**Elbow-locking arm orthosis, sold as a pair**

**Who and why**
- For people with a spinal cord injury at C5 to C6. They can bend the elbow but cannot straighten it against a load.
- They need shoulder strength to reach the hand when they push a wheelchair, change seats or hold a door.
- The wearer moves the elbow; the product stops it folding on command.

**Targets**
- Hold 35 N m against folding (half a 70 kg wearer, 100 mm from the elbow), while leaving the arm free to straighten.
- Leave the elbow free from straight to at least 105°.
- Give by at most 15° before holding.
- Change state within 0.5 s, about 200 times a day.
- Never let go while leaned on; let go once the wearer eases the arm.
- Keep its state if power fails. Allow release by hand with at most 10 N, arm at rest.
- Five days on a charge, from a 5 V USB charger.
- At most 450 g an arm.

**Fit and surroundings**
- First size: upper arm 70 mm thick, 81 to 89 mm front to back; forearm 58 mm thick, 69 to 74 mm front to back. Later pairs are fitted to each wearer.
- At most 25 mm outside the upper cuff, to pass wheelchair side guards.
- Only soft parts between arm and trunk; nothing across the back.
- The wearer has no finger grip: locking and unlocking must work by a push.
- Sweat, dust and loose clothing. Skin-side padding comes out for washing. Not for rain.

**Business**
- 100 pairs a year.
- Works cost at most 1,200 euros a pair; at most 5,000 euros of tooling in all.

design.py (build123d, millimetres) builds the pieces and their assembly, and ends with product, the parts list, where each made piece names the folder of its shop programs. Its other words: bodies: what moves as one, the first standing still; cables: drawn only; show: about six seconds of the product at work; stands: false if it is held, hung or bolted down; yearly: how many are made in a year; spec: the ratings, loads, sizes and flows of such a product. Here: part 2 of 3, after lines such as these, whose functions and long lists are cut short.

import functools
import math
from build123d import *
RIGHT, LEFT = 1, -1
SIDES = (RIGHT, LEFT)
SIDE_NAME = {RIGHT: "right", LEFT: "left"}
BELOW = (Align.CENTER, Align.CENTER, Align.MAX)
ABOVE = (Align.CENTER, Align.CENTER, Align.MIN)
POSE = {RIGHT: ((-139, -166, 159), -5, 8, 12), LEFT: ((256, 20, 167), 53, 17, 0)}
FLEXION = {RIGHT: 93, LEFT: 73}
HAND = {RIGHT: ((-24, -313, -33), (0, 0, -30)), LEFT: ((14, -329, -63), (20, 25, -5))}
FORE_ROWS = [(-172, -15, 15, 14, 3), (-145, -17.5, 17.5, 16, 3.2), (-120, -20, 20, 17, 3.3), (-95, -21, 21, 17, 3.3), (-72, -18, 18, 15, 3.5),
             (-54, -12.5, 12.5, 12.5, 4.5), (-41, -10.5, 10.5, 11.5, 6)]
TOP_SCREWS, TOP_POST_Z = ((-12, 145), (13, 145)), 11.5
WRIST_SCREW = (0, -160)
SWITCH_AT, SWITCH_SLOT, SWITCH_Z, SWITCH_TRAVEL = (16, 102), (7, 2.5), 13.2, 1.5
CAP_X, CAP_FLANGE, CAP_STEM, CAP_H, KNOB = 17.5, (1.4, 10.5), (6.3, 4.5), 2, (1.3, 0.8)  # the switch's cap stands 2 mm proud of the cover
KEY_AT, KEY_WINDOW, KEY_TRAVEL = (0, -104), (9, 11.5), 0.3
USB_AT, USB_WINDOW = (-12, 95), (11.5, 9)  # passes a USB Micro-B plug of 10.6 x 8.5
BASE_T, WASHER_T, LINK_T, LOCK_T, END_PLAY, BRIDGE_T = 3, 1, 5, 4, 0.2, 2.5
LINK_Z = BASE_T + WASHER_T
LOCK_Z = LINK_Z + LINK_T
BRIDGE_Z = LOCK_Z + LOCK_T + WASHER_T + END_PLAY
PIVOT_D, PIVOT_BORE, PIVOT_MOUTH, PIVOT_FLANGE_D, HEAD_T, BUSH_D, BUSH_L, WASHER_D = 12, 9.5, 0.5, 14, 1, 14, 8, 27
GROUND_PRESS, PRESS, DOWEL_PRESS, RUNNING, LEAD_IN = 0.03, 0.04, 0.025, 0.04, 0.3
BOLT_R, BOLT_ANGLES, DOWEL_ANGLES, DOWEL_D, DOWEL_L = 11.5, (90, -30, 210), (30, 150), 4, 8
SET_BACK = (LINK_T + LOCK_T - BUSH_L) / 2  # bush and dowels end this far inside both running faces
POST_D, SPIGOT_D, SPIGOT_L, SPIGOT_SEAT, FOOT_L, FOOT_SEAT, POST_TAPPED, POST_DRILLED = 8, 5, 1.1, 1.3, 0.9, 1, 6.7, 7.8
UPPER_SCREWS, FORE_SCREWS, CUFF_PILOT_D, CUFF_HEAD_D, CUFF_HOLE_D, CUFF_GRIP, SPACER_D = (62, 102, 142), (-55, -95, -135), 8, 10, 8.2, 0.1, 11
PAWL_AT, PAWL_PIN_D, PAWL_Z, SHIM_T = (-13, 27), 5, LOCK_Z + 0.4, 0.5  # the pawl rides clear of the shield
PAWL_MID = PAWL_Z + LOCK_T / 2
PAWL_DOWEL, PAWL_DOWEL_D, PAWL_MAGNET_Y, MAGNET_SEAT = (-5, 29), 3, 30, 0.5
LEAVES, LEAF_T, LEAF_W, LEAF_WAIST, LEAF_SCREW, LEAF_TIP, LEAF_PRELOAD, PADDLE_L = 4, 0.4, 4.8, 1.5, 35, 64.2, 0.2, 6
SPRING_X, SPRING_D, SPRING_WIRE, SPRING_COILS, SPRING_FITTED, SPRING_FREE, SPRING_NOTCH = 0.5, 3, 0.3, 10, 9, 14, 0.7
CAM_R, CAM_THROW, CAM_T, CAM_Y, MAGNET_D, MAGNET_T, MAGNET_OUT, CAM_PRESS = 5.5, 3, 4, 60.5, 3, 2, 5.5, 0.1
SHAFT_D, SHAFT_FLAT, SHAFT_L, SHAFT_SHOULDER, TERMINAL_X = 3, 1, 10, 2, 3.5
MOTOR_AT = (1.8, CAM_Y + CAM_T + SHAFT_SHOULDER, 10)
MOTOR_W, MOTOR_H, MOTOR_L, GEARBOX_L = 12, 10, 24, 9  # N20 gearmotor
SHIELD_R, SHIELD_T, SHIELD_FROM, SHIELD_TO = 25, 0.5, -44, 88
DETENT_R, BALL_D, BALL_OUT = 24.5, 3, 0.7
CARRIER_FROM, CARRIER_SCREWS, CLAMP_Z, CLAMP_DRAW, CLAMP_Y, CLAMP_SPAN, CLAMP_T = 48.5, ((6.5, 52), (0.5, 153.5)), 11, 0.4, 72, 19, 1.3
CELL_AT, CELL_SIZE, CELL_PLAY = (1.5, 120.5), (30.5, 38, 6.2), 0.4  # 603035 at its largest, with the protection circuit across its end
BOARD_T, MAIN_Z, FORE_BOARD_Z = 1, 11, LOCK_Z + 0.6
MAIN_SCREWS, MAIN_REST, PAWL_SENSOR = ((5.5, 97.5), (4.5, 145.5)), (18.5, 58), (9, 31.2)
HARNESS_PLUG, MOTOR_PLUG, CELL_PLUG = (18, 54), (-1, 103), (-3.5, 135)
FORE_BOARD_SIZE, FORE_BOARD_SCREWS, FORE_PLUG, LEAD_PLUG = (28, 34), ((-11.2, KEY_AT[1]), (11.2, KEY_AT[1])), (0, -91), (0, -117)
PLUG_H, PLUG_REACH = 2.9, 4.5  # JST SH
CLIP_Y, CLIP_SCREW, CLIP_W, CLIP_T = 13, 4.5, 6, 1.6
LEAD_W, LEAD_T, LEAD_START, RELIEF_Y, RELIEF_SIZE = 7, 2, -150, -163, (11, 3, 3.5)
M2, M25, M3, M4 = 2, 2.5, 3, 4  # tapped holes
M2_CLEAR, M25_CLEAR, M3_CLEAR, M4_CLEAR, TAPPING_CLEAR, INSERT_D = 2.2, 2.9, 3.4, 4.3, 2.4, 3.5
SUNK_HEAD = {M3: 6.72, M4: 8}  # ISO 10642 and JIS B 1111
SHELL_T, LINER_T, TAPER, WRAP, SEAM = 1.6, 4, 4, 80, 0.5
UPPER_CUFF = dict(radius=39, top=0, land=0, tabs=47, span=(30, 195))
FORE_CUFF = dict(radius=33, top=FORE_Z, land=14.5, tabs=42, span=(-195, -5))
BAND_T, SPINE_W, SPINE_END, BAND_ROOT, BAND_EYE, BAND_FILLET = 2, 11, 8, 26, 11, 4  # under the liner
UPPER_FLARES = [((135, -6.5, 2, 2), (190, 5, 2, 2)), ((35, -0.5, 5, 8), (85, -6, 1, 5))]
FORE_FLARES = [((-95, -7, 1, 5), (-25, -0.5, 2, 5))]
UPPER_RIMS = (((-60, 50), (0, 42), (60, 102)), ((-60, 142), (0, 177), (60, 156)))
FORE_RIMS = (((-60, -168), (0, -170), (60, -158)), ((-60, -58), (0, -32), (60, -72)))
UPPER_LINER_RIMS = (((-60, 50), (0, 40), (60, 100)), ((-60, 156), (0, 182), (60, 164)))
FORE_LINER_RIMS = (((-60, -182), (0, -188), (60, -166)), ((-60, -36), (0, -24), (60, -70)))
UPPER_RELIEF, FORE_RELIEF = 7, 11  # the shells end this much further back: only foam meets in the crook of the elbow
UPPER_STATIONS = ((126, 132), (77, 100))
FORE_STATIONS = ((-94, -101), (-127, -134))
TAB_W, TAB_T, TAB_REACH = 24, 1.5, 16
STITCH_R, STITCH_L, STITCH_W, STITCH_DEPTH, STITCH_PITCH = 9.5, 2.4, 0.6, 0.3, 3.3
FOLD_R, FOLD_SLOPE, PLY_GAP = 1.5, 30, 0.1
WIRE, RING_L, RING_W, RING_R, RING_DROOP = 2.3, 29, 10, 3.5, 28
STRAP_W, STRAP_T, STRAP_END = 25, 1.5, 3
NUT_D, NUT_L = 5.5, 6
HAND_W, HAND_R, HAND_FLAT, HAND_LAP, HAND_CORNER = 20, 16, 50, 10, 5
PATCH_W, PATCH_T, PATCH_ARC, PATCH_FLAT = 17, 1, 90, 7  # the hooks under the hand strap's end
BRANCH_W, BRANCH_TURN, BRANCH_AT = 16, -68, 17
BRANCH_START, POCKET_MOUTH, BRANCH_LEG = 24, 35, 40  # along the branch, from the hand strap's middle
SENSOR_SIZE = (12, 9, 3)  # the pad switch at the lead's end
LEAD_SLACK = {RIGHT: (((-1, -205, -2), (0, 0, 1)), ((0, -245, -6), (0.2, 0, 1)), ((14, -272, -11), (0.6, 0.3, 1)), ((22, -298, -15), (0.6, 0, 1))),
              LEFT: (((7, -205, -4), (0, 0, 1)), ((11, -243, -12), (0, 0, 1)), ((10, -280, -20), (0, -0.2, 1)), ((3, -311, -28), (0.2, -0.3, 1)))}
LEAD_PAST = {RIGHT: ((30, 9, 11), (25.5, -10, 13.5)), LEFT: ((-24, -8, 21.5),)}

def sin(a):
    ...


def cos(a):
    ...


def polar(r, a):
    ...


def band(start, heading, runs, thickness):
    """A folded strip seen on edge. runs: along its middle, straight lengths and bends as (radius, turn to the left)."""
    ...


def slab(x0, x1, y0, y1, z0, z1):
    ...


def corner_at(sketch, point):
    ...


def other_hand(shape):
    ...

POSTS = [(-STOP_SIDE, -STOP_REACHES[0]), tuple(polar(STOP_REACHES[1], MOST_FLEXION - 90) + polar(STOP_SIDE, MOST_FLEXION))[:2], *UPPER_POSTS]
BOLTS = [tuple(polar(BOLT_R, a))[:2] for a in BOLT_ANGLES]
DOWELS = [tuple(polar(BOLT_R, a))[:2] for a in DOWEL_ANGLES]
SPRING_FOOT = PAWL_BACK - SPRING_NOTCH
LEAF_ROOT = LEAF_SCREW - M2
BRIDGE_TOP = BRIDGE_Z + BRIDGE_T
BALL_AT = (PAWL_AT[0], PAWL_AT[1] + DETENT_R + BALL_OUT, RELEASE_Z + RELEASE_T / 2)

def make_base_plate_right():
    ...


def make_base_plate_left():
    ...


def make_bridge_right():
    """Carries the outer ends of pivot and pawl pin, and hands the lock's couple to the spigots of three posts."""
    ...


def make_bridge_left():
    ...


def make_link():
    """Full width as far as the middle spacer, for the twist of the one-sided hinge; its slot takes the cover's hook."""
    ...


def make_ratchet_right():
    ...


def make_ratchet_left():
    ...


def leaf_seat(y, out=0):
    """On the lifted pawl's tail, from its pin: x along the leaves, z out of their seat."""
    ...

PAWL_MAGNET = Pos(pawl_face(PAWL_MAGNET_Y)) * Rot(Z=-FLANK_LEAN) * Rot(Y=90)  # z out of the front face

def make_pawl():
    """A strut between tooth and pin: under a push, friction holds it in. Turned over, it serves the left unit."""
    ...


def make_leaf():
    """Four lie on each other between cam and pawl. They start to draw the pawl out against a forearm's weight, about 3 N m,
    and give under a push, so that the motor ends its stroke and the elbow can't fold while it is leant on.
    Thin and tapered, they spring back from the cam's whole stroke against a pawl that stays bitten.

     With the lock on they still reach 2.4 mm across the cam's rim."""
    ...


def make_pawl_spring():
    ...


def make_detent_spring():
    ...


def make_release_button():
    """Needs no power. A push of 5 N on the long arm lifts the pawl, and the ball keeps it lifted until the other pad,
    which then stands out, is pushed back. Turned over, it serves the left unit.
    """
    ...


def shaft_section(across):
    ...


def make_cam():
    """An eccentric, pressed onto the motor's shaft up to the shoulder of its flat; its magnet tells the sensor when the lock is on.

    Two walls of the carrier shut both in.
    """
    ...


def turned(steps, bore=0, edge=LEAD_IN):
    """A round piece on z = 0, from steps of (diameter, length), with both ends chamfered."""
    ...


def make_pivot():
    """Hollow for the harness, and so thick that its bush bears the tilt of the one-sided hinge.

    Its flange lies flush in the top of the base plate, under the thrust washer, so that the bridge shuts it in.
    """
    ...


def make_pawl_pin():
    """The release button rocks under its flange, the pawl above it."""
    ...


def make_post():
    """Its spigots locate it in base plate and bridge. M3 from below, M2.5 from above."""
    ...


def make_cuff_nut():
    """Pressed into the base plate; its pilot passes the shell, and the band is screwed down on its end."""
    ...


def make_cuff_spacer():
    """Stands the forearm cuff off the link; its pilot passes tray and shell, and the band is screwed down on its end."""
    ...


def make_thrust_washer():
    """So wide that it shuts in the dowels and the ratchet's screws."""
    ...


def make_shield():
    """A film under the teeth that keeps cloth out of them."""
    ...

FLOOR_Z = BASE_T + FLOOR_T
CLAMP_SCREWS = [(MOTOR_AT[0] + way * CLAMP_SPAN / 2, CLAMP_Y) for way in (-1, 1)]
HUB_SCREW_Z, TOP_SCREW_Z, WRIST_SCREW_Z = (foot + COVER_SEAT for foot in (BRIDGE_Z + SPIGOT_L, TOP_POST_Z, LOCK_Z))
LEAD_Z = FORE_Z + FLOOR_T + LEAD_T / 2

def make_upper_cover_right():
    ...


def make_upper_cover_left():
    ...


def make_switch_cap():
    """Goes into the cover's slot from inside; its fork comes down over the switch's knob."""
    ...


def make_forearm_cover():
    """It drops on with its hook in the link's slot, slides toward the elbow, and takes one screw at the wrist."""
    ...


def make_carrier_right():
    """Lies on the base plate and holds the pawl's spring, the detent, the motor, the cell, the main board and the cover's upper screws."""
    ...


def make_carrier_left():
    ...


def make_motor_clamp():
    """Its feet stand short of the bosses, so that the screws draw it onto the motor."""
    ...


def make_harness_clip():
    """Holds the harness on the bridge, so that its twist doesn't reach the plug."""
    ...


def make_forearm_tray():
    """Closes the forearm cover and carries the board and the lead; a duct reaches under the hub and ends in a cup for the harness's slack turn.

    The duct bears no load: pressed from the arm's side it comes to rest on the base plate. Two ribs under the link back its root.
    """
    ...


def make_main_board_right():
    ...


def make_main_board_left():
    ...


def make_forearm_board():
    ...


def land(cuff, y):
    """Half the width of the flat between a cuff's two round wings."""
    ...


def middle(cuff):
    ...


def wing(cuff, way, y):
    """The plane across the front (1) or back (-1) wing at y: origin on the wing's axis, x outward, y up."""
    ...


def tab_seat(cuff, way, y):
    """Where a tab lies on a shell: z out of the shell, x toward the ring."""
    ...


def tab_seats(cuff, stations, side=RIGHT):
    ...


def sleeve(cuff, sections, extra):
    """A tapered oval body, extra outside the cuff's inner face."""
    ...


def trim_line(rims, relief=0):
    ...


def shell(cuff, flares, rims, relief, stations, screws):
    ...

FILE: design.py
@functools.cache
def make_upper_shell_right():
    return shell(UPPER_CUFF, UPPER_FLARES, UPPER_RIMS, UPPER_RELIEF, UPPER_STATIONS, UPPER_SCREWS)


def make_upper_shell_left():
    return other_hand(make_upper_shell_right())


@functools.cache
def make_forearm_shell_right():
    return shell(FORE_CUFF, FORE_FLARES, FORE_RIMS, FORE_RELIEF, FORE_STATIONS, FORE_SCREWS)


def make_forearm_shell_left():
    return other_hand(make_forearm_shell_right())


def lining(cuff, outline, low, thickness):
    """A sheet on a shell's inner face, cut square to that face, within an outline seen from outside and above the height low."""
    outside = sleeve(cuff, [(y, 0, 0, 0) for y in cuff["span"]], 0).faces().filter_by(Plane.XZ, reverse=True)
    with BuildPart() as window:
        extrude(Plane.XY.offset(low) * outline, amount=-low, dir=(0, 0, 1))
    return Solid.thicken(Shell([piece for face in outside for piece in (face.intersect(window.part) or ShapeList()).faces()]), -thickness)


def band_holes(cuff, stations, screws, side=RIGHT):
    """On a band's inner face, z toward the arm: the four tabs' nuts, then the three screws."""
    return [seat * Pos(Z=-SHELL_T - BAND_T) * Rot(X=180) for seat in (*tab_seats(cuff, stations, side), *(Pos(0, y, cuff["top"]) for y in screws))]


def band_outline(cuff, stations, screws):
    """A spine along the screws, and a tapered arm to each tab. An arm beside the first screw runs on to the spine's end, and leaves no notch there."""
    with BuildSketch() as plan:
        with Locations((0, screws[1])):
            RectangleRounded(SPINE_W, abs(screws[-1] - screws[0]) + 2 * SPINE_END, BAND_FILLET)
        for x, y, _ in (tuple(seat.position) for seat in band_holes(cuff, stations, screws)[:4]):
            root, way = min(max(y, min(screws) + BAND_ROOT / 2), max(screws) - BAND_ROOT / 2), 1 if x > 0 else -1
            tip = [(x + way * BAND_EYE / 2, y + k * BAND_EYE / 2) for k in (-1, 1)]
            heel = [(0, root - BAND_ROOT / 2)]
            if abs(heel[0][1] - screws[0]) < SPINE_END:
                heel = [(k * way * SPINE_W, screws[0] - SPINE_END) for k in (0, 1)]
            Polygon(*[*heel, *tip, (0, root + BAND_ROOT / 2)][::way], align=None)
            fillet([corner_at(plan, p) for p in (*heel[1:], *tip)], BAND_FILLET)
        fillet(plan.vertices().filter_by(lambda v: abs(v.X) < SPINE_W and min(screws) - 2 < v.Y < max(screws) + 2), BAND_FILLET / 2)
    return plan.sketch


def cuff_band(cuff, stations, screws):
    """Takes the straps' pull and the arm's push to the hinge, so that the shell only spreads the pressure."""
    with BuildPart() as part:
        add(lining(cuff, band_outline(cuff, stations, screws), middle(cuff), BAND_T))
        with Locations(*(seat * Pos(Z=0.5) for seat in band_holes(cuff, stations, screws))):
            CounterSinkHole(NUT_D / 2, SUNK_HEAD[M4] / 2 + 0.5, depth=2 * BAND_T, counter_sink_angle=90)
    return part.part


@functools.cache
def make_upper_band_right():
    return cuff_band(UPPER_CUFF, UPPER_STATIONS, UPPER_SCREWS)


def make_upper_band_left():
    return other_hand(make_upper_band_right())


@functools.cache
def make_forearm_band_right():
    return cuff_band(FORE_CUFF, FORE_STATIONS, FORE_SCREWS)


def make_forearm_band_left():
    return other_hand(make_forearm_band_right())


def liner(cuff, rims):
    """A foam sleeve that opens along the inside of the arm; it covers the band and its screws, which press half way into it."""
    with BuildPart() as part:
        add(lining(cuff, trim_line(rims), 3 * middle(cuff), LINER_T))
        add(slab(-SEAM / 2, SEAM / 2, *cuff["span"], 3 * middle(cuff), middle(cuff)), mode=Mode.SUBTRACT)
    return part.part


@functools.cache
def make_upper_liner_right():
    return liner(UPPER_CUFF, UPPER_LINER_RIMS)


def make_upper_liner_left():
    return other_hand(make_upper_liner_right())


@functools.cache
def make_forearm_liner_right():
    return liner(FORE_CUFF, FORE_LINER_RIMS)


def make_forearm_liner_left():
    return other_hand(make_forearm_liner_right())


def fold_runs(thickness, straight, way=1):
    """Round a ring's bar, to the left (1) or right (-1), down onto the ply that came, and back along its last straight length."""
    bend = FOLD_R + thickness / 2
    slope = (2 * FOLD_R - PLY_GAP - 2 * bend * (1 - cos(FOLD_SLOPE))) / sin(FOLD_SLOPE)
    return [(bend, way * (180 + FOLD_SLOPE)), slope, (bend, -way * FOLD_SLOPE), straight - 2 * bend * sin(FOLD_SLOPE) - slope * cos(FOLD_SLOPE)]


def tab_runs():
    """Lower leaf, the loop round the ring, and the upper leaf that comes down onto the lower one."""
    leaf = TAB_W / 2 + TAB_REACH
    return [leaf, *fold_runs(TAB_T, leaf)]


def stitches():
    """Place and heading of each stitch: round the tab's end, along its sides and across."""
    arc = [(polar(STITCH_R, a), a + 90) for a in range(100, 261, 20)]
    sides = [(Vector(k * STITCH_PITCH, way * STITCH_R), 0) for k in (0.5, 1.5) for way in (1, -1)]
    return arc + sides + [(Vector(2.25 * STITCH_PITCH, k * STITCH_PITCH), 90) for k in range(-2, 3)]


TAB_TOP = 2 * TAB_T + PLY_GAP


def make_tab():
    with BuildPart() as part:
        extrude(Plane.XZ * band((-TAB_W / 2, TAB_T / 2), 0, tab_runs(), TAB_T), amount=TAB_W, both=True)
        with BuildSketch():
            with Locations((TAB_REACH, 0)):
                SlotCenterToCenter(2 * TAB_REACH, TAB_W)
            Circle(NUT_D / 2, mode=Mode.SUBTRACT)
        extrude(amount=TAB_W, mode=Mode.INTERSECT)
        with BuildSketch(Plane.XY.offset(TAB_TOP)):
            for at, heading in stitches():
                with Locations(at):
                    Rectangle(STITCH_L, STITCH_W, rotation=heading)
        extrude(amount=-STITCH_DEPTH, mode=Mode.SUBTRACT)
    return part.part


def make_ring():
    """A closed ring: its ends are butt-welded in the middle of a short side, where it bends least."""
    with BuildPart() as part:
        with BuildLine() as path:
            FilletPolyline((0, -RING_L / 2), (0, RING_L / 2), (RING_W, RING_L / 2), (RING_W, -RING_L / 2), radius=RING_R, close=True)
        with BuildSketch(Plane(path.wire() @ 0, z_dir=path.wire() % 0)):
            Circle(WIRE / 2)
        sweep(path=path.wire())
    return part.part


# The ring in its tab, pulled against the fold, and the middle of the strap's fold round its far bar
RING_SLACK = FOLD_R - WIRE / 2
RING_IN_TAB = Pos(TAB_REACH, 0, TAB_T + FOLD_R) * Rot(Y=RING_DROOP) * Pos(X=RING_SLACK)
STRAP_FOLD = RING_IN_TAB * Pos(X=RING_W + RING_SLACK)


def strap_runs(cuff):
    """Half a strap, from the inside of the arm: round the liner, up to the ring, through it, and back onto itself nearly to the middle.

    Each end so closes over 60 mm or more, twice what the rated load needs of it.
    """
    fold = wing(cuff, 1, 0).to_local_coords((tab_seat(cuff, 1, 0).location * STRAP_FOLD).position)
    far, around = math.hypot(fold.X, fold.Y), math.degrees(math.atan2(fold.X, fold.Y))
    inner = cuff["radius"] + STRAP_T / 2
    leaves = math.degrees(math.acos((inner + FOLD_R + STRAP_T / 2) / far))
    arc, straight = 180 - around - leaves, far * sin(leaves)
    return [(inner, arc), straight, *fold_runs(STRAP_T, straight, -1), (inner + STRAP_T + PLY_GAP, -arc), STRAP_END]


def strap_line(cuff, pair):
    """The middle of a strap's two folds, back and front."""
    return [(seat * STRAP_FOLD).position for seat in tab_seats(cuff, [pair])]


def strap(cuff, pair):
    back, front = strap_line(cuff, pair)
    beyond = (front - back) * 0.1
    with BuildPart() as part:
        for way, y in zip((-1, 1), pair):
            flat = land(cuff, y) + 3
            half = band((-flat, -cuff["radius"] - STRAP_T / 2), 0, [flat, *strap_runs(cuff)], STRAP_T)
            extrude(wing(cuff, way, y) * half, amount=1.5 * STRAP_W, both=True)
        with BuildSketch():
            Polygon(*((p.X, p.Y + k * STRAP_W / 2) for p, k in ((back - beyond, -1), (front + beyond, -1), (front + beyond, 1), (back - beyond, 1))), align=None)
        extrude(amount=3 * cuff["radius"], both=True, mode=Mode.INTERSECT)
    return part.part


def make_shoulder_strap_right():
    return strap(UPPER_CUFF, UPPER_STATIONS[0])


def make_shoulder_strap_left():
    return other_hand(make_shoulder_strap_right())


def make_biceps_strap_right():
    return strap(UPPER_CUFF, UPPER_STATIONS[1])


def make_biceps_strap_left():
    return other_hand(make_biceps_strap_right())


def make_forearm_strap_right():
    return strap(FORE_CUFF, FORE_STATIONS[0])


def make_forearm_strap_left():
    return other_hand(make_forearm_strap_right())


def make_wrist_strap_right():
    return strap(FORE_CUFF, FORE_STATIONS[1])


def make_wrist_strap_left():
    return other_hand(make_wrist_strap_right())


HAND_STEP = STRAP_T + PATCH_T  # from one turn of the hand strap to the next
PATCH_R = HAND_R + STRAP_T + PATCH_T / 2


def hand_strap_runs():
    """Once round the hand from its thumb side; the end laps over the start and closes on it with the hook patch."""
    first = HAND_R + STRAP_T / 2
    return [(first, PATCH_ARC), HAND_FLAT, (first + HAND_STEP / 2, 180), HAND_FLAT, (first + HAND_STEP, 180), HAND_LAP]


def round_thumb_side(radius, runs, thickness):
    """A strip that starts on the bend at the thumb side of the hand."""
    return Plane.XZ * band(Vector(HAND_FLAT / 2, 0) + polar(radius, 90 - PATCH_ARC), 180 - PATCH_ARC, runs, thickness)


def make_hand_strap():
    with BuildPart() as part:
        extrude(round_thumb_side(HAND_R + STRAP_T / 2, hand_strap_runs(), STRAP_T), amount=HAND_W / 2, both=True)
        fillet(part.edges().filter_by(Axis.Z).filter_by(lambda edge: edge.center().Z > PATCH_R).group_by(Axis.X)[0], HAND_CORNER)
    return part.part


def patch_runs():
    return [(PATCH_R, PATCH_ARC), PATCH_FLAT]


def make_hook_patch():
    with BuildPart() as part:
        extrude(round_thumb_side(PATCH_R, patch_runs(), PATCH_T), amount=PATCH_W / 2, both=True)
    return part.part


# The middle of the thumb branch's pocket: its height on the back of the hand, and its radius round the thumb's web
POCKET_STEP = SENSOR_SIZE[2] + STRAP_T
POCKET_Z = HAND_R + SENSOR_SIZE[2] / 2
POCKET_R = (POCKET_Z + HAND_R + HAND_STEP - STRAP_T - SENSOR_SIZE[2] / 2) / 2


def branch_runs():
    palm = BRANCH_LEG + BRANCH_W / 2
    return [BRANCH_LEG - BRANCH_START, (POCKET_R - POCKET_STEP / 2, -180), palm, (POCKET_STEP / 2, 180), palm, (POCKET_R + POCKET_STEP / 2, 180), BRANCH_LEG - POCKET_MOUTH]


def make_thumb_branch():
    """Between thumb and forefinger to the palm, and back over itself; stitched along both edges, the two plies are the sensor's pocket."""
    with BuildPart() as part:
        extrude(Plane.XZ * band((BRANCH_START, HAND_R - STRAP_T / 2), 0, branch_runs(), STRAP_T), amount=BRANCH_W / 2, both=True)
    return part.part


# ---------------------------------------------------------------- bought parts

def screw(thread, length, head_d, head_h, top_d, key=0):
    """A domed or cap head on z = 0, with a hexagon socket of that key, or else a cross recess."""
    rim = head_h - (head_d - top_d) / 2 * 0.75 if top_d > head_d / 2 else head_h / 5
    with BuildPart() as part:
        with BuildSketch(Plane.XZ):
            with BuildLine():
                Polyline((top_d / 2, head_h), (0, head_h), (0, -length), (0.38 * thread, -length), (thread / 2, 0.12 * thread - length), (thread / 2, 0), (head_d / 2, 0), (head_d / 2, rim))
                RadiusArc((top_d / 2, head_h), (head_d / 2, rim), head_d / 2)
            make_face()
        revolve()
        with BuildSketch(Plane.XY.offset(head_h)):
            if key:
                RegularPolygon(key / 2, 6, major_radius=False)
            else:
                with PolarLocations(0, 2, angular_range=180):
                    Rectangle(1.05 * thread, 0.25 * thread)
        extrude(amount=-0.6 * head_h, mode=Mode.SUBTRACT)
    return part.part


def sunk_screw(thread, length, key):
    head = SUNK_HEAD[thread] / 2
    with BuildPart() as part:
        with BuildSketch(Plane.XZ):
            Polygon((0, 0), (0, -length), (0.4 * thread, -length), (thread / 2, 0.1 * thread - length), (thread / 2, thread / 2 - head), (head, 0), align=None)
        revolve()
        with BuildSketch():
            RegularPolygon(key / 2, 6, major_radius=False)
        extrude(amount=-0.44 * thread, mode=Mode.SUBTRACT)
    return part.part


def make_flat_nut():
    """Its flat head, on z = 0, lies flush in the band."""
    head = SUNK_HEAD[M4] / 2
    with BuildPart() as part:
        with BuildSketch(Plane.XZ):
            Polygon((M4 / 2, 0), (M4 / 2, -NUT_L), (NUT_D / 2, -NUT_L), (NUT_D / 2, NUT_D / 2 - head), (head, 0), align=None)
        revolve()
    return part.part


def make_insert():
    with BuildPart() as part:
        Cylinder(INSERT_D / 2, 4, align=BELOW)
        Hole(M25 / 2)
    return part.part


def make_bush():
    """ISO 3547, 12 x 14 x 8."""
    return turned(((BUSH_D + PRESS, BUSH_L),), PIVOT_D)


def make_detent_ball():
    with BuildPart() as part:
        Sphere(BALL_D / 2)
    return part.part


def make_gearmotor():
    """Its front face on z = 0, the shaft toward +z."""
    with BuildPart() as part:
        Cylinder(MOTOR_W / 2, MOTOR_L, align=BELOW)
        Box(MOTOR_W, MOTOR_H, MOTOR_L, align=BELOW, mode=Mode.INTERSECT)
        Box(MOTOR_W, MOTOR_H, GEARBOX_L, align=BELOW)
        Cylinder(2, 0.7, align=ABOVE)
        with Locations(*((way * TERMINAL_X, 1, -MOTOR_L) for way in (-1, 1))):
            Box(0.4, 1.5, 1.5, align=BELOW)
        Cylinder(SHAFT_D / 2 + 0.02, 6, mode=Mode.SUBTRACT)
    return part.part


def make_gearmotor_shaft():
    with BuildPart() as part:
        with Locations((0, 0, SHAFT_SHOULDER)):
            Cylinder(SHAFT_D / 2, 4.9, align=BELOW)
        extrude(shaft_section(SHAFT_D), amount=SHAFT_L)
    return part.part


def make_cell():
    with BuildPart() as part:
        Box(*CELL_SIZE, align=ABOVE)
        fillet(part.edges().filter_by(Axis.Y), 1.5)
    return part.part


def plug(ways):
    """A JST SH side-entry socket with its keyed plug in it; the wires leave toward -y."""
    with BuildPart() as part:
        Box(ways + 2, 4.25, PLUG_H, align=ABOVE)
        add(slab(-ways / 2 - 0.5, ways / 2 + 0.5, -PLUG_REACH, 0, 0.3, PLUG_H - 0.3))
    return part.part


def make_usb_socket():
    """USB Micro-B; it hangs under the board, with its mouth toward -x."""
    with BuildPart() as part:
        with BuildSketch(Plane.YZ):
            RectangleRounded(7.5, 2.5, 0.6, align=(Align.CENTER, Align.MAX))
        extrude(amount=2.5, both=True)
        with BuildSketch(Plane.YZ.offset(1)), Locations((0, -1.25)):
            RectangleRounded(6.9, 1.85, 0.4)
            Rectangle(5, 0.6, mode=Mode.SUBTRACT)
        extrude(amount=-3.5, mode=Mode.SUBTRACT)
    return part.part


def make_power_switch():
    """C&K PCM12; its knob points to +x."""
    with BuildPart() as part:
        Box(2.6, 6.7, 1.4, align=ABOVE)
        add(slab(0, 1.3, -0.7 - SWITCH_TRAVEL / 2, 0.7 + SWITCH_TRAVEL / 2, 0.25, 1.15), mode=Mode.SUBTRACT)
    return part.part


def make_power_slider():
    with BuildPart() as part:
        add(slab(0.05, 2.8, -KNOB[0] / 2, KNOB[0] / 2, 0.3, 0.3 + KNOB[1]))
        fillet(part.edges().filter_by(Axis.Z).group_by(Axis.X)[-1], 0.2)
    return part.part


def make_key_switch():
    """C&K PTS645."""
    with BuildPart() as part:
        Box(6, 6, 3.5, align=ABOVE)
        with Locations((0, 0, 2)):
            Cylinder(1.8, 2, align=ABOVE, mode=Mode.SUBTRACT)
    return part.part


def make_key():
    with BuildPart() as part:
        with Locations((0, 0, 3.5 + KEY_TRAVEL)):
            Box(6, 6, 2.2, align=ABOVE)
            fillet(part.edges().filter_by(Axis.Z), 1)
            Cylinder(1.75, 1.4, align=BELOW)
    return part.part


def make_hand_sensor():
    with BuildPart() as part:
        Box(*SENSOR_SIZE, align=ABOVE)
        fillet(part.edges().filter_by(Axis.Z), 1)
    return part.part


def hand(side):
    """The hand strap's frame on the forearm."""
    at, turns = HAND[side]
    return Pos(at) * Rot(*turns)


def branch(side):
    return hand(side) * Pos(X=side * BRANCH_AT) * Rot(Z=90 - side * (90 - BRANCH_TURN))


def sensor(side):
    """In the branch's pocket, on the palm next to the thumb's web, where the hand bears on a wheel's rim or a seat."""
    return branch(side) * Pos(BRANCH_LEG - SENSOR_SIZE[0] / 2, 0, POCKET_Z - 2 * POCKET_R - SENSOR_SIZE[2] / 2)


def hand_lead(side):
    """The flat lead as it lies, from its moulded collar in the forearm housing to the branch, and round the thumb's web to the sensor."""
    end, tip = Plane(branch(side) * Pos(POCKET_MOUTH - LEAD_T, 0, POCKET_Z)), FORE_ROWS[0][0] - 2
    stations = [((0, tip, LEAD_Z), (0, 0, 1)), *LEAD_SLACK[side], *(((hand(side) * Pos(at)).position, end.z_dir) for at in LEAD_PAST[side]), (end.origin, end.z_dir)]
    path = Edge.make_spline([Vector(at) for at, _ in stations], [Vector(0, -1, 0), end.x_dir])
    marks = [0, *(path.param_at_point(at) for at, _ in stations[1:-1]), 1]
    with BuildPart() as part:
        for k in range(len(marks) - 1):
            for share in (0, 0.25, 0.5, 0.75, 1)[:4 + (k == len(marks) - 2)]:
                u = marks[k] + (marks[k + 1] - marks[k]) * share
                facing = Vector(stations[k][1]).normalized() * (1 - share) + Vector(stations[k + 1][1]).normalized() * share
                with BuildSketch(Plane(path @ u, x_dir=facing.cross(path % u), z_dir=path % u)):
                    Rectangle(LEAD_W, LEAD_T)
        loft()
        extrude(end.location * (Plane.XZ * band((0, 0), 0, [BRANCH_LEG - POCKET_MOUTH + LEAD_T, (POCKET_R, -180)], LEAD_T)), amount=LEAD_W / 2, both=True)
        add(slab(-LEAD_W / 2, LEAD_W / 2, tip, LEAD_START, LEAD_Z - LEAD_T / 2, LEAD_Z + LEAD_T / 2))
        with Locations((0, RELIEF_Y, LEAD_Z - LEAD_T / 2)):
            Box(*RELIEF_SIZE, align=ABOVE)
    return part.part


def make_hand_lead_right():
    return hand_lead(RIGHT)


def make_hand_lead_left():
    return hand_lead(LEFT)


# ---------------------------------------------------------------- places

def upper(side, x=0, y=0, z=0):
    at, turn, lift, lean = POSE[side]
    return Pos(at) * Rot(Z=turn) * Rot(X=90 - lift) * Rot(Z=lean) * Pos(side * x, y, z)


def fore(side, x=0, y=0, z=0):
    return upper(side) * Rot(Z=side * FLEXION[side]) * Pos(side * x, y, z)


def turned_over(side):
    return Rot(Y=90 - 90 * side)


def on_leaf(side, y, out=0):
    """On the pawl's tail: x along the leaf, z out of it."""
    return pawl_place(side) * leaf_seat(y, out)


def on_shaft(side, y):
    """On the motor's axis: z toward the elbow, x to the front."""
    return upper(side, MOTOR_AT[0], y, MOTOR_AT[2]) * turned_over(side) * Rot(X=90)


def tabs(side):
    return [frame(side) * seat for frame, cuff, stations in ((upper, UPPER_CUFF, UPPER_STATIONS), (fore, FORE_CUFF, FORE_STATIONS)) for seat in tab_seats(cuff, stations, side)]


def band_seats(side):
    """The upper band's holes, then the forearm band's. The screws go in from under the liners: a cuff comes off with the housings shut."""
    return [frame(side) * seat for frame, *cuff in ((upper, UPPER_CUFF, UPPER_STATIONS, UPPER_SCREWS), (fore, FORE_CUFF, FORE_STATIONS, FORE_SCREWS))
            for seat in band_holes(*cuff, side)]


def pawl_place(side):
    return upper(side, *PAWL_AT, PAWL_MID) * turned_over(side)


def cover_screws(side):
    return [upper(side, *POSTS[0], HUB_SCREW_Z), *(upper(side, *p, TOP_SCREW_Z) for p in TOP_SCREWS), fore(side, *WRIST_SCREW, WRIST_SCREW_Z)]


MAIN_TOP, FORE_TOP = MAIN_Z + BOARD_T, FORE_BOARD_Z + BOARD_T
DOWN, BACKWARD = Rot(X=180), Rot(Z=180)


def tapping_screws(side):
    return [*(upper(side, *p, CLAMP_Z + CLAMP_T) for p in CLAMP_SCREWS), *(upper(side, *p, MAIN_TOP) for p in MAIN_SCREWS), *(fore(side, *p, FORE_TOP) for p in FORE_BOARD_SCREWS)]


if __name__ == "__main__":
    forearm_cover, forearm_tray, motor_clamp, forearm_board = make_forearm_cover(), make_forearm_tray(), make_motor_clamp(), make_forearm_board()
    cuff_nut, cuff_spacer, clip, cap = make_cuff_nut(), make_cuff_spacer(), make_harness_clip(), make_switch_cap()
    link, pawl, leaf, spring, cam = make_link(), make_pawl(), make_leaf(), make_pawl_spring(), make_cam()

    pivot, pawl_pin, post, release, washer, shield = make_pivot(), make_pawl_pin(), make_post(), make_release_button(), make_thrust_washer(), make_shield()
    tab, ring, hand_strap, patch, thumb_branch = make_tab(), make_ring(), make_hand_strap(), make_hook_patch(), make_thumb_branch()
    ball, detent_spring, pawl_dowel = make_detent_ball(), make_detent_spring(), turned(((PAWL_DOWEL_D, DOWEL_L),))
    gearmotor, shaft, cell, usb, plug_2, plug_3 = make_gearmotor(), make_gearmotor_shaft(), make_cell(), make_usb_socket(), plug(2), plug(3)
    switch, slider, key_switch, key, hand_sensor = make_power_switch(), make_power_slider(), make_key_switch(), make_key(), make_hand_sensor()
    bush, flat_nut, dowel, magnet = make_bush(), make_flat_nut(), turned(((DOWEL_D, DOWEL_L),), edge=0.4), turned(((MAGNET_D, MAGNET_T),), edge=0.15)
    shim, insert = turned(((10, SHIM_T),), PAWL_PIN_D + 0.1, edge=0), make_insert()
    cover_screw, tab_screw, tapping_screw = screw(2.5, 6, 5, 2.1, 2.9), screw(4, 6, 9.4, 2.5, 3), screw(2.2, 6.5, 4.2, 1.8, 2.8)
    bridge_screw, short_screw, leaf_screw = screw(2.5, 6, 4.7, 1.4, 1.9, 1.5), screw(2.5, 4, 4.7, 1.4, 1.9, 1.5), screw(2, 6, 4, 1.6, 2.4)
    cuff_screw, spacer_screw, sunk_m3 = sunk_screw(4, 6, 2.5), sunk_screw(4, 16, 2.5), sunk_screw(3, 8, 2)
    assembly = Compound(children=[
        upper(RIGHT) * make_upper_cover_right(),  # Upper cover right-1
        upper(LEFT) * make_upper_cover_left(),  # Upper cover left-1
        *[fore(s) * forearm_cover for s in SIDES],  # Forearm cover
        upper(RIGHT) * make_upper_shell_right(),  # Upper shell right-1
        upper(LEFT) * make_upper_shell_left(),  # Upper shell left-1
        fore(RIGHT) * make_forearm_shell_right(),  # Forearm shell right-1
        fore(LEFT) * make_forearm_shell_left(),  # Forearm shell left-1
        upper(RIGHT) * make_upper_band_right(),  # Upper band right-1
        upper(LEFT) * make_upper_band_left(),  # Upper band left-1
        fore(RIGHT) * make_forearm_band_right(),  # Forearm band right-1
        fore(LEFT) * make_forearm_band_left(),  # Forearm band left-1
        upper(RIGHT) * make_upper_liner_right(),  # Upper liner right-1
        upper(LEFT) * make_upper_liner_left(),  # Upper liner left-1
        fore(RIGHT) * make_forearm_liner_right(),  # Forearm liner right-1
        fore(LEFT) * make_forearm_liner_left(),  # Forearm liner left-1
        upper(RIGHT) * make_shoulder_strap_right(),  # Shoulder strap right-1
        upper(LEFT) * make_shoulder_strap_left(),  # Shoulder strap left-1
        upper(RIGHT) * make_biceps_strap_right(),  # Biceps strap right-1
        upper(LEFT) * make_biceps_strap_left(),  # Biceps strap left-1
        fore(RIGHT) * make_forearm_strap_right(),  # Forearm strap right-1
        fore(LEFT) * make_forearm_strap_left(),  # Forearm strap left-1
        fore(RIGHT) * make_wrist_strap_right(),  # Wrist strap right-1
        fore(LEFT) * make_wrist_strap_left(),  # Wrist strap left-1
        *[seat * tab for s in SIDES for seat in tabs(s)],  # Tab
        *[seat * RING_IN_TAB * ring for s in SIDES for seat in tabs(s)],  # Ring
        *[fore(s) * hand(s) * Rot(Z=90 - 90 * s) * hand_strap for s in SIDES],  # Hand strap
        *[fore(s) * hand(s) * Rot(Z=90 - 90 * s) * patch for s in SIDES],  # Hook patch
        *[fore(s) * branch(s) * thumb_branch for s in SIDES],  # Thumb branch
        *[fore(s) * sensor(s) * hand_sensor for s in SIDES],  # Hand sensor
        fore(RIGHT) * make_hand_lead_right(),  # Hand lead right-1
        fore(LEFT) * make_hand_lead_left(),  # Hand lead left-1
        upper(RIGHT) * make_base_plate_right(),  # Base plate right-1
        upper(LEFT) * make_base_plate_left(),  # Base plate left-1
        *[upper(s) * pivot for s in SIDES],  # Pivot
        *[upper(s, *PAWL_AT) * pawl_pin for s in SIDES],  # Pawl pin
        *[upper(s, 0, y, BASE_T) * DOWN * cuff_nut for s in SIDES for y in UPPER_SCREWS],  # Cuff nut
        *[upper(s, *p, BASE_T - FOOT_L) * post for s in SIDES for p in POSTS],  # Post
        upper(RIGHT, z=BRIDGE_Z) * make_bridge_right(),  # Bridge right-1
        upper(LEFT, z=BRIDGE_Z) * make_bridge_left(),  # Bridge left-1
        *[upper(s, 0, CLIP_Y, BRIDGE_TOP) * Rot(Z=90 - 90 * s) * clip for s in SIDES],  # Harness clip
        *[upper(s, z=z) * washer for s in SIDES for z in (BASE_T, LOCK_Z + LOCK_T)],  # Thrust washer
        *[fore(s, z=LINK_Z) * link for s in SIDES],  # Link
        fore(RIGHT, z=LOCK_Z) * make_ratchet_right(),  # Ratchet right-1
        fore(LEFT, z=LOCK_Z) * make_ratchet_left(),  # Ratchet left-1
        *[fore(s, z=LINK_Z + SET_BACK) * bush for s in SIDES],  # Bush
        *[fore(s, 0, y, LINK_Z) * DOWN * cuff_spacer for s in SIDES for y in FORE_SCREWS],  # Cuff spacer
        *[fore(s, *p, LINK_Z + SET_BACK) * dowel for s in SIDES for p in DOWELS],  # Dowel
        *[fore(s, z=LOCK_Z - SHIELD_T / 2) * turned_over(s) * shield for s in SIDES],  # Shield
        *[pawl_place(s) * pawl for s in SIDES],  # Pawl
        *[upper(s, *PAWL_DOWEL, PAWL_Z + LOCK_T - LEAD_IN) * DOWN * pawl_dowel for s in SIDES],  # Pawl dowel
        *[upper(s, *PAWL_AT, BRIDGE_Z - SHIM_T) * shim for s in SIDES],  # Pawl shim
        *[on_leaf(s, LEAF_ROOT, k * LEAF_T) * leaf for s in SIDES for k in range(LEAVES)],  # Leaf
        *[upper(s, SPRING_X, SPRING_FOOT, PAWL_MID) * Rot(X=-90) * spring for s in SIDES],  # Pawl spring
        *[upper(s, *PAWL_AT, BALL_AT[2]) * turned_over(s) * release for s in SIDES],  # Release button
        *[upper(s, *BALL_AT) * ball for s in SIDES],  # Detent ball
        *[upper(s, *BALL_AT) * Rot(X=-90) * Pos(Z=BALL_D / 2) * detent_spring for s in SIDES],  # Detent spring
        *[upper(s, *MOTOR_AT) * Rot(X=90) * gearmotor for s in SIDES],  # Gearmotor
        *[on_shaft(s, MOTOR_AT[1]) * shaft for s in SIDES],  # Gearmotor shaft
        *[on_shaft(s, CAM_Y) * DOWN * cam for s in SIDES],  # Cam
        *[place * magnet for s in SIDES for place in (on_shaft(s, CAM_Y + CAM_T) * Pos(X=-MAGNET_OUT), pawl_place(s) * PAWL_MAGNET * Pos(Z=-MAGNET_SEAT))],  # Magnet
        upper(RIGHT) * make_carrier_right(),  # Carrier right-1
        upper(LEFT) * make_carrier_left(),  # Carrier left-1
        *[upper(s, MOTOR_AT[0], CLAMP_Y, CLAMP_Z) * motor_clamp for s in SIDES],  # Motor clamp
        *[fore(s) * forearm_tray for s in SIDES],  # Forearm tray
        *[upper(s, *CELL_AT, FLOOR_Z) * cell for s in SIDES],  # Cell
        upper(RIGHT, z=MAIN_Z) * make_main_board_right(),  # Main board right-1
        upper(LEFT, z=MAIN_Z) * make_main_board_left(),  # Main board left-1
        *[fore(s, z=FORE_BOARD_Z) * forearm_board for s in SIDES],  # Forearm board
        *[upper(s, *USB_AT, MAIN_Z) * Rot(Z=90 - 90 * s) * usb for s in SIDES],  # Charging socket
        *[upper(s, *SWITCH_AT, MAIN_TOP) * Rot(Z=90 - 90 * s) * switch for s in SIDES],  # Power switch
        *[upper(s, *SWITCH_AT, MAIN_TOP) * Pos(Y=-SWITCH_TRAVEL / 2) * Rot(Z=90 - 90 * s) * slider for s in SIDES],  # Power slider
        *[upper(s, CAP_X, SWITCH_AT[1] - SWITCH_TRAVEL / 2, SWITCH_Z) * Rot(Z=90 - 90 * s) * cap for s in SIDES],  # Switch cap
        *[fore(s, *KEY_AT, FORE_TOP) * key_switch for s in SIDES],  # Key switch
        *[fore(s, *KEY_AT, FORE_TOP) * key for s in SIDES],  # Key
        *[place * plug_2 for s in SIDES for place in (upper(s, *MOTOR_PLUG, MAIN_TOP), fore(s, *LEAD_PLUG, FORE_TOP))],  # Two-way plug
        *[place * plug_3 for s in SIDES for place in (upper(s, *HARNESS_PLUG, MAIN_TOP), upper(s, *CELL_PLUG, MAIN_TOP) * BACKWARD, fore(s, *FORE_PLUG, FORE_TOP) * BACKWARD)],  # Three-way plug
        *[upper(s, *p, TOP_POST_Z) * insert for s in SIDES for p in TOP_SCREWS],  # Insert
        *[place * flat_nut for s in SIDES for place in band_seats(s)[:4] + band_seats(s)[7:11]],  # Flat nut
        *[seat * Pos(Z=TAB_TOP) * tab_screw for s in SIDES for seat in tabs(s)],  # Tab screw
        *[place * cuff_screw for s in SIDES for place in band_seats(s)[4:7]],  # Cuff screw
        *[place * spacer_screw for s in SIDES for place in band_seats(s)[11:]],  # Spacer screw
        *[upper(s, *p) * DOWN * sunk_m3 for s in SIDES for p in POSTS],  # Post screw
        *[upper(s, *p, BRIDGE_TOP) * bridge_screw for s in SIDES for p in POSTS[1:]],  # Bridge screw
        *[upper(s, CLIP_SCREW, CLIP_Y, BRIDGE_TOP + CLIP_T) * short_screw for s in SIDES],  # Clip screw
        *[fore(s, *p, LOCK_Z + LOCK_T) * sunk_m3 for s in SIDES for p in BOLTS],  # Ratchet screw
        *[on_leaf(s, LEAF_SCREW, LEAVES * LEAF_T) * leaf_screw for s in SIDES],  # Leaf screw
        *[upper(s, *p, FLOOR_Z) * short_screw for s in SIDES for p in CARRIER_SCREWS],  # Carrier screw
        *[place * tapping_screw for s in SIDES for place in tapping_screws(s)],  # Tapping screw
        *[place * cover_screw for s in SIDES for place in cover_screws(s)],  # Cover screw
    ])


# ---------------------------------------------------------------- the product

WHITE, BLACK, GLOSS = "white paint", "#1b1b1b plastic", "#141414 plastic"
ALLOY, NYLON, HARD = ("aluminium 7075-T6", "aluminium"), ("PA12", "white plastic"), ("stainless steel 420", "stainless steel")
WIRE_304, WHITE_TAPE = ("stainless steel 304", "stainless steel"), ("fabric", "#f1ece0 plastic")
# The cuff straps' "fabric" is self-engaging nylon tape, with hooks and loops woven into one face, so that it closes on itself anywhere;
# the hand strap's is loop tape and its patch's hook tape; "foam" is faced with cloth, and "PET" is film with an adhesive face
# The leaves' 301 is spring-temper strip, EN 10151 1.4310 +C1500, cut along its grain
SHARED = {"Forearm cover": ("PA12", WHITE), "Forearm tray": NYLON, "Motor clamp": NYLON, "Harness clip": NYLON, "Switch cap": NYLON, "Forearm board": ("FR4", "green plastic"),
          "Link": ALLOY, "Post": ALLOY, "Cuff nut": ALLOY, "Cuff spacer": ALLOY, "Pawl": HARD, "Pivot": HARD, "Pawl pin": HARD,
          "Leaf": ("stainless spring steel 301", "stainless steel"), "Pawl spring": WIRE_304, "Detent spring": WIRE_304, "Cam": ("acetal (POM)", "white plastic"),
          "Release button": ("acetal (POM)", "white plastic"), "Thrust washer": ("acetal (POM)", "white plastic"), "Shield": ("PET", "white plastic"),
          "Tab": ("leather", "#242220 plastic"), "Ring": WIRE_304, "Hand strap": WHITE_TAPE, "Hook patch": WHITE_TAPE, "Thumb branch": WHITE_TAPE}
HANDED = {"Upper cover": ("PA12", WHITE), "Carrier": NYLON, "Main board": ("FR4", "green plastic"), "Base plate": ALLOY, "Bridge": ALLOY, "Ratchet": HARD,
          "Upper shell": ("ABS", GLOSS), "Forearm shell": ("ABS", GLOSS), "Upper band": ALLOY, "Forearm band": ALLOY, "Upper liner": ("foam", BLACK),
          "Forearm liner": ("foam", BLACK), "Shoulder strap": ("fabric", BLACK), "Biceps strap": ("fabric", BLACK), "Forearm strap": ("fabric", BLACK), "Wrist strap": ("fabric", BLACK)}
# The hinge's screws are set with medium threadlocker; those that pass a shell have a dry nylon patch, as the liquid would craze ABS.
STANDARD = {"Cover screw": "ISO7045 M2.5x6", "Tapping screw": "TAPPING 2.2x6.5", "Bridge screw": "ISO7380 M2.5x6", "Carrier screw": "ISO7380 M2.5x4", "Clip screw": "ISO7380 M2.5x4",
            "Leaf screw": "ISO7045 M2x6", "Post screw": "ISO10642 M3x8", "Ratchet screw": "ISO10642 M3x8",
            "Dowel": "ISO2338 4x8", "Pawl dowel": "ISO2338 3x8", "Detent ball": "BALL 3", "Insert": "INSERT M2.5x4", "Magnet": "MAGNET 3x2"}
MOTOR = "N20 gear motor 3 to 6 V, 150:1; at 3.7 V 90 rpm, stall 0.08 N m at 0.4 A"
LEAD = "rubber-sealed pad switch 12 V 50 mA on a flat two-core rubber lead, 7 x 2, with a moulded collar"
SWITCH, KEY = "slide switch SPDT 6 V 0.3 A, C&K PCM12", "tact switch 6 x 6 with white cap, 12 V 50 mA, C&K PTS645"
UNITS = {"Gearmotor": (MOTOR, "steel", 9), "Gearmotor shaft": (MOTOR, "steel", 0.6), "Power switch": (SWITCH, "steel", 0.1), "Power slider": (SWITCH, "white plastic", 0.01),
         "Key switch": (KEY, "#b08878 plastic", 0.2), "Key": (KEY, "white plastic", 0.1), "Hand sensor": (LEAD, BLACK, 1), "Hand lead right": (LEAD, BLACK, 4), "Hand lead left": (LEAD, BLACK, 4),
         "Cell": ("lithium polymer cell 603035, 3.7 V 600 mAh, with protection circuit and thermistor", "aluminium", 12), "Charging socket": ("USB Micro-B socket 5 V", "steel", 0.2),
         "Two-way plug": ("JST SH socket and keyed plug, 2 ways, 1 A", "#e8e0c8 plastic", 0.1), "Three-way plug": ("JST SH socket and keyed plug, 3 ways, 1 A", "#e8e0c8 plastic", 0.1),
         "Bush": ("wrapped plain bush ISO 3547 12 x 14 x 8, PTFE-lined", "steel", 2.4), "Pawl shim": ("shim ring DIN 988 5 x 10 x 0.5", "steel", 0.2),
         "Flat nut": ("flat-head knurled barrel nut M4 x 6, head 8, stainless", "stainless steel", 0.7), "Tab screw": ("truss head screw JIS B 1111 M4x6, black stainless", "blackened steel", 1.3),
         "Cuff screw": ("countersunk screw JIS B 1111 M4x6, head 8, stainless, nylon patch", "stainless steel", 0.7),
         "Spacer screw": ("countersunk screw JIS B 1111 M4x16, head 8, stainless, nylon patch", "stainless steel", 1.5)}
PIECES = {name: {"folder": name.lower().replace(" ", "_"), "material": material, "finish": finish}
          for name, (material, finish) in (*SHARED.items(), *((f"{name} {hand_name}", how) for name, how in HANDED.items() for hand_name in SIDE_NAME.values()))}
PIECES |= {name: {"bought": size} for name, size in STANDARD.items()}
PIECES |= {name: {"bought": what, "finish": finish, "grams": grams} for name, (what, finish, grams) in UNITS.items()}
PIECES["Leaf"]["flexible"] = True
PIECES["Hand lead right"]["material"] = PIECES["Hand lead left"]["material"] = PIECES["Hand sensor"]["material"] = "rubber"
PIECES["Flat nut"]["threads"] = [{"male": False, "d": 4, "pitch": 0.7, "from": [0, 0, -NUT_L], "to": [0, 0, 0]}]
for name, start, length in (("Tab screw", 0, 6), ("Cuff screw", BAND_T, 6), ("Spacer screw", BAND_T, 16)):
    PIECES[name]["threads"] = [{"male": True, "d": 4, "pitch": 0.7, "from": [0, 0, -start], "to": [0, 0, -length]}]
EACH = {name: count for count, names in ((8, ("Tab", "Ring", "Tab screw", "Flat nut")), (6, ("Tapping screw",)), (4, ("Post", "Post screw", "Cover screw")),
                                         (3, ("Cuff nut", "Cuff screw", "Cuff spacer", "Spacer screw", "Bridge screw", "Ratchet screw", "Three-way plug")),
                                         (2, ("Thrust washer", "Dowel", "Two-way plug", "Insert", "Carrier screw", "Magnet")), (LEAVES, ("Leaf",))) for name in names}


def copies(side, *names):
    """One unit's copies of these pieces; (name, first, last) takes only some of them."""
    found = []
    for name, first, last in (n if isinstance(n, tuple) else (n, 1, EACH.get(n, 1)) for n in names):
        before = EACH.get(name, 1) * (side == LEFT)
        found += [f"{name}-{before + k}" for k in range(first, last + 1)] if name in PIECES else [f"{name} {SIDE_NAME[side]}-1"]
    return found


def point(place):
    return list(place.position)


def way(frame, side, *direction):
    return list(frame(side, *direction).position - frame(side).position)
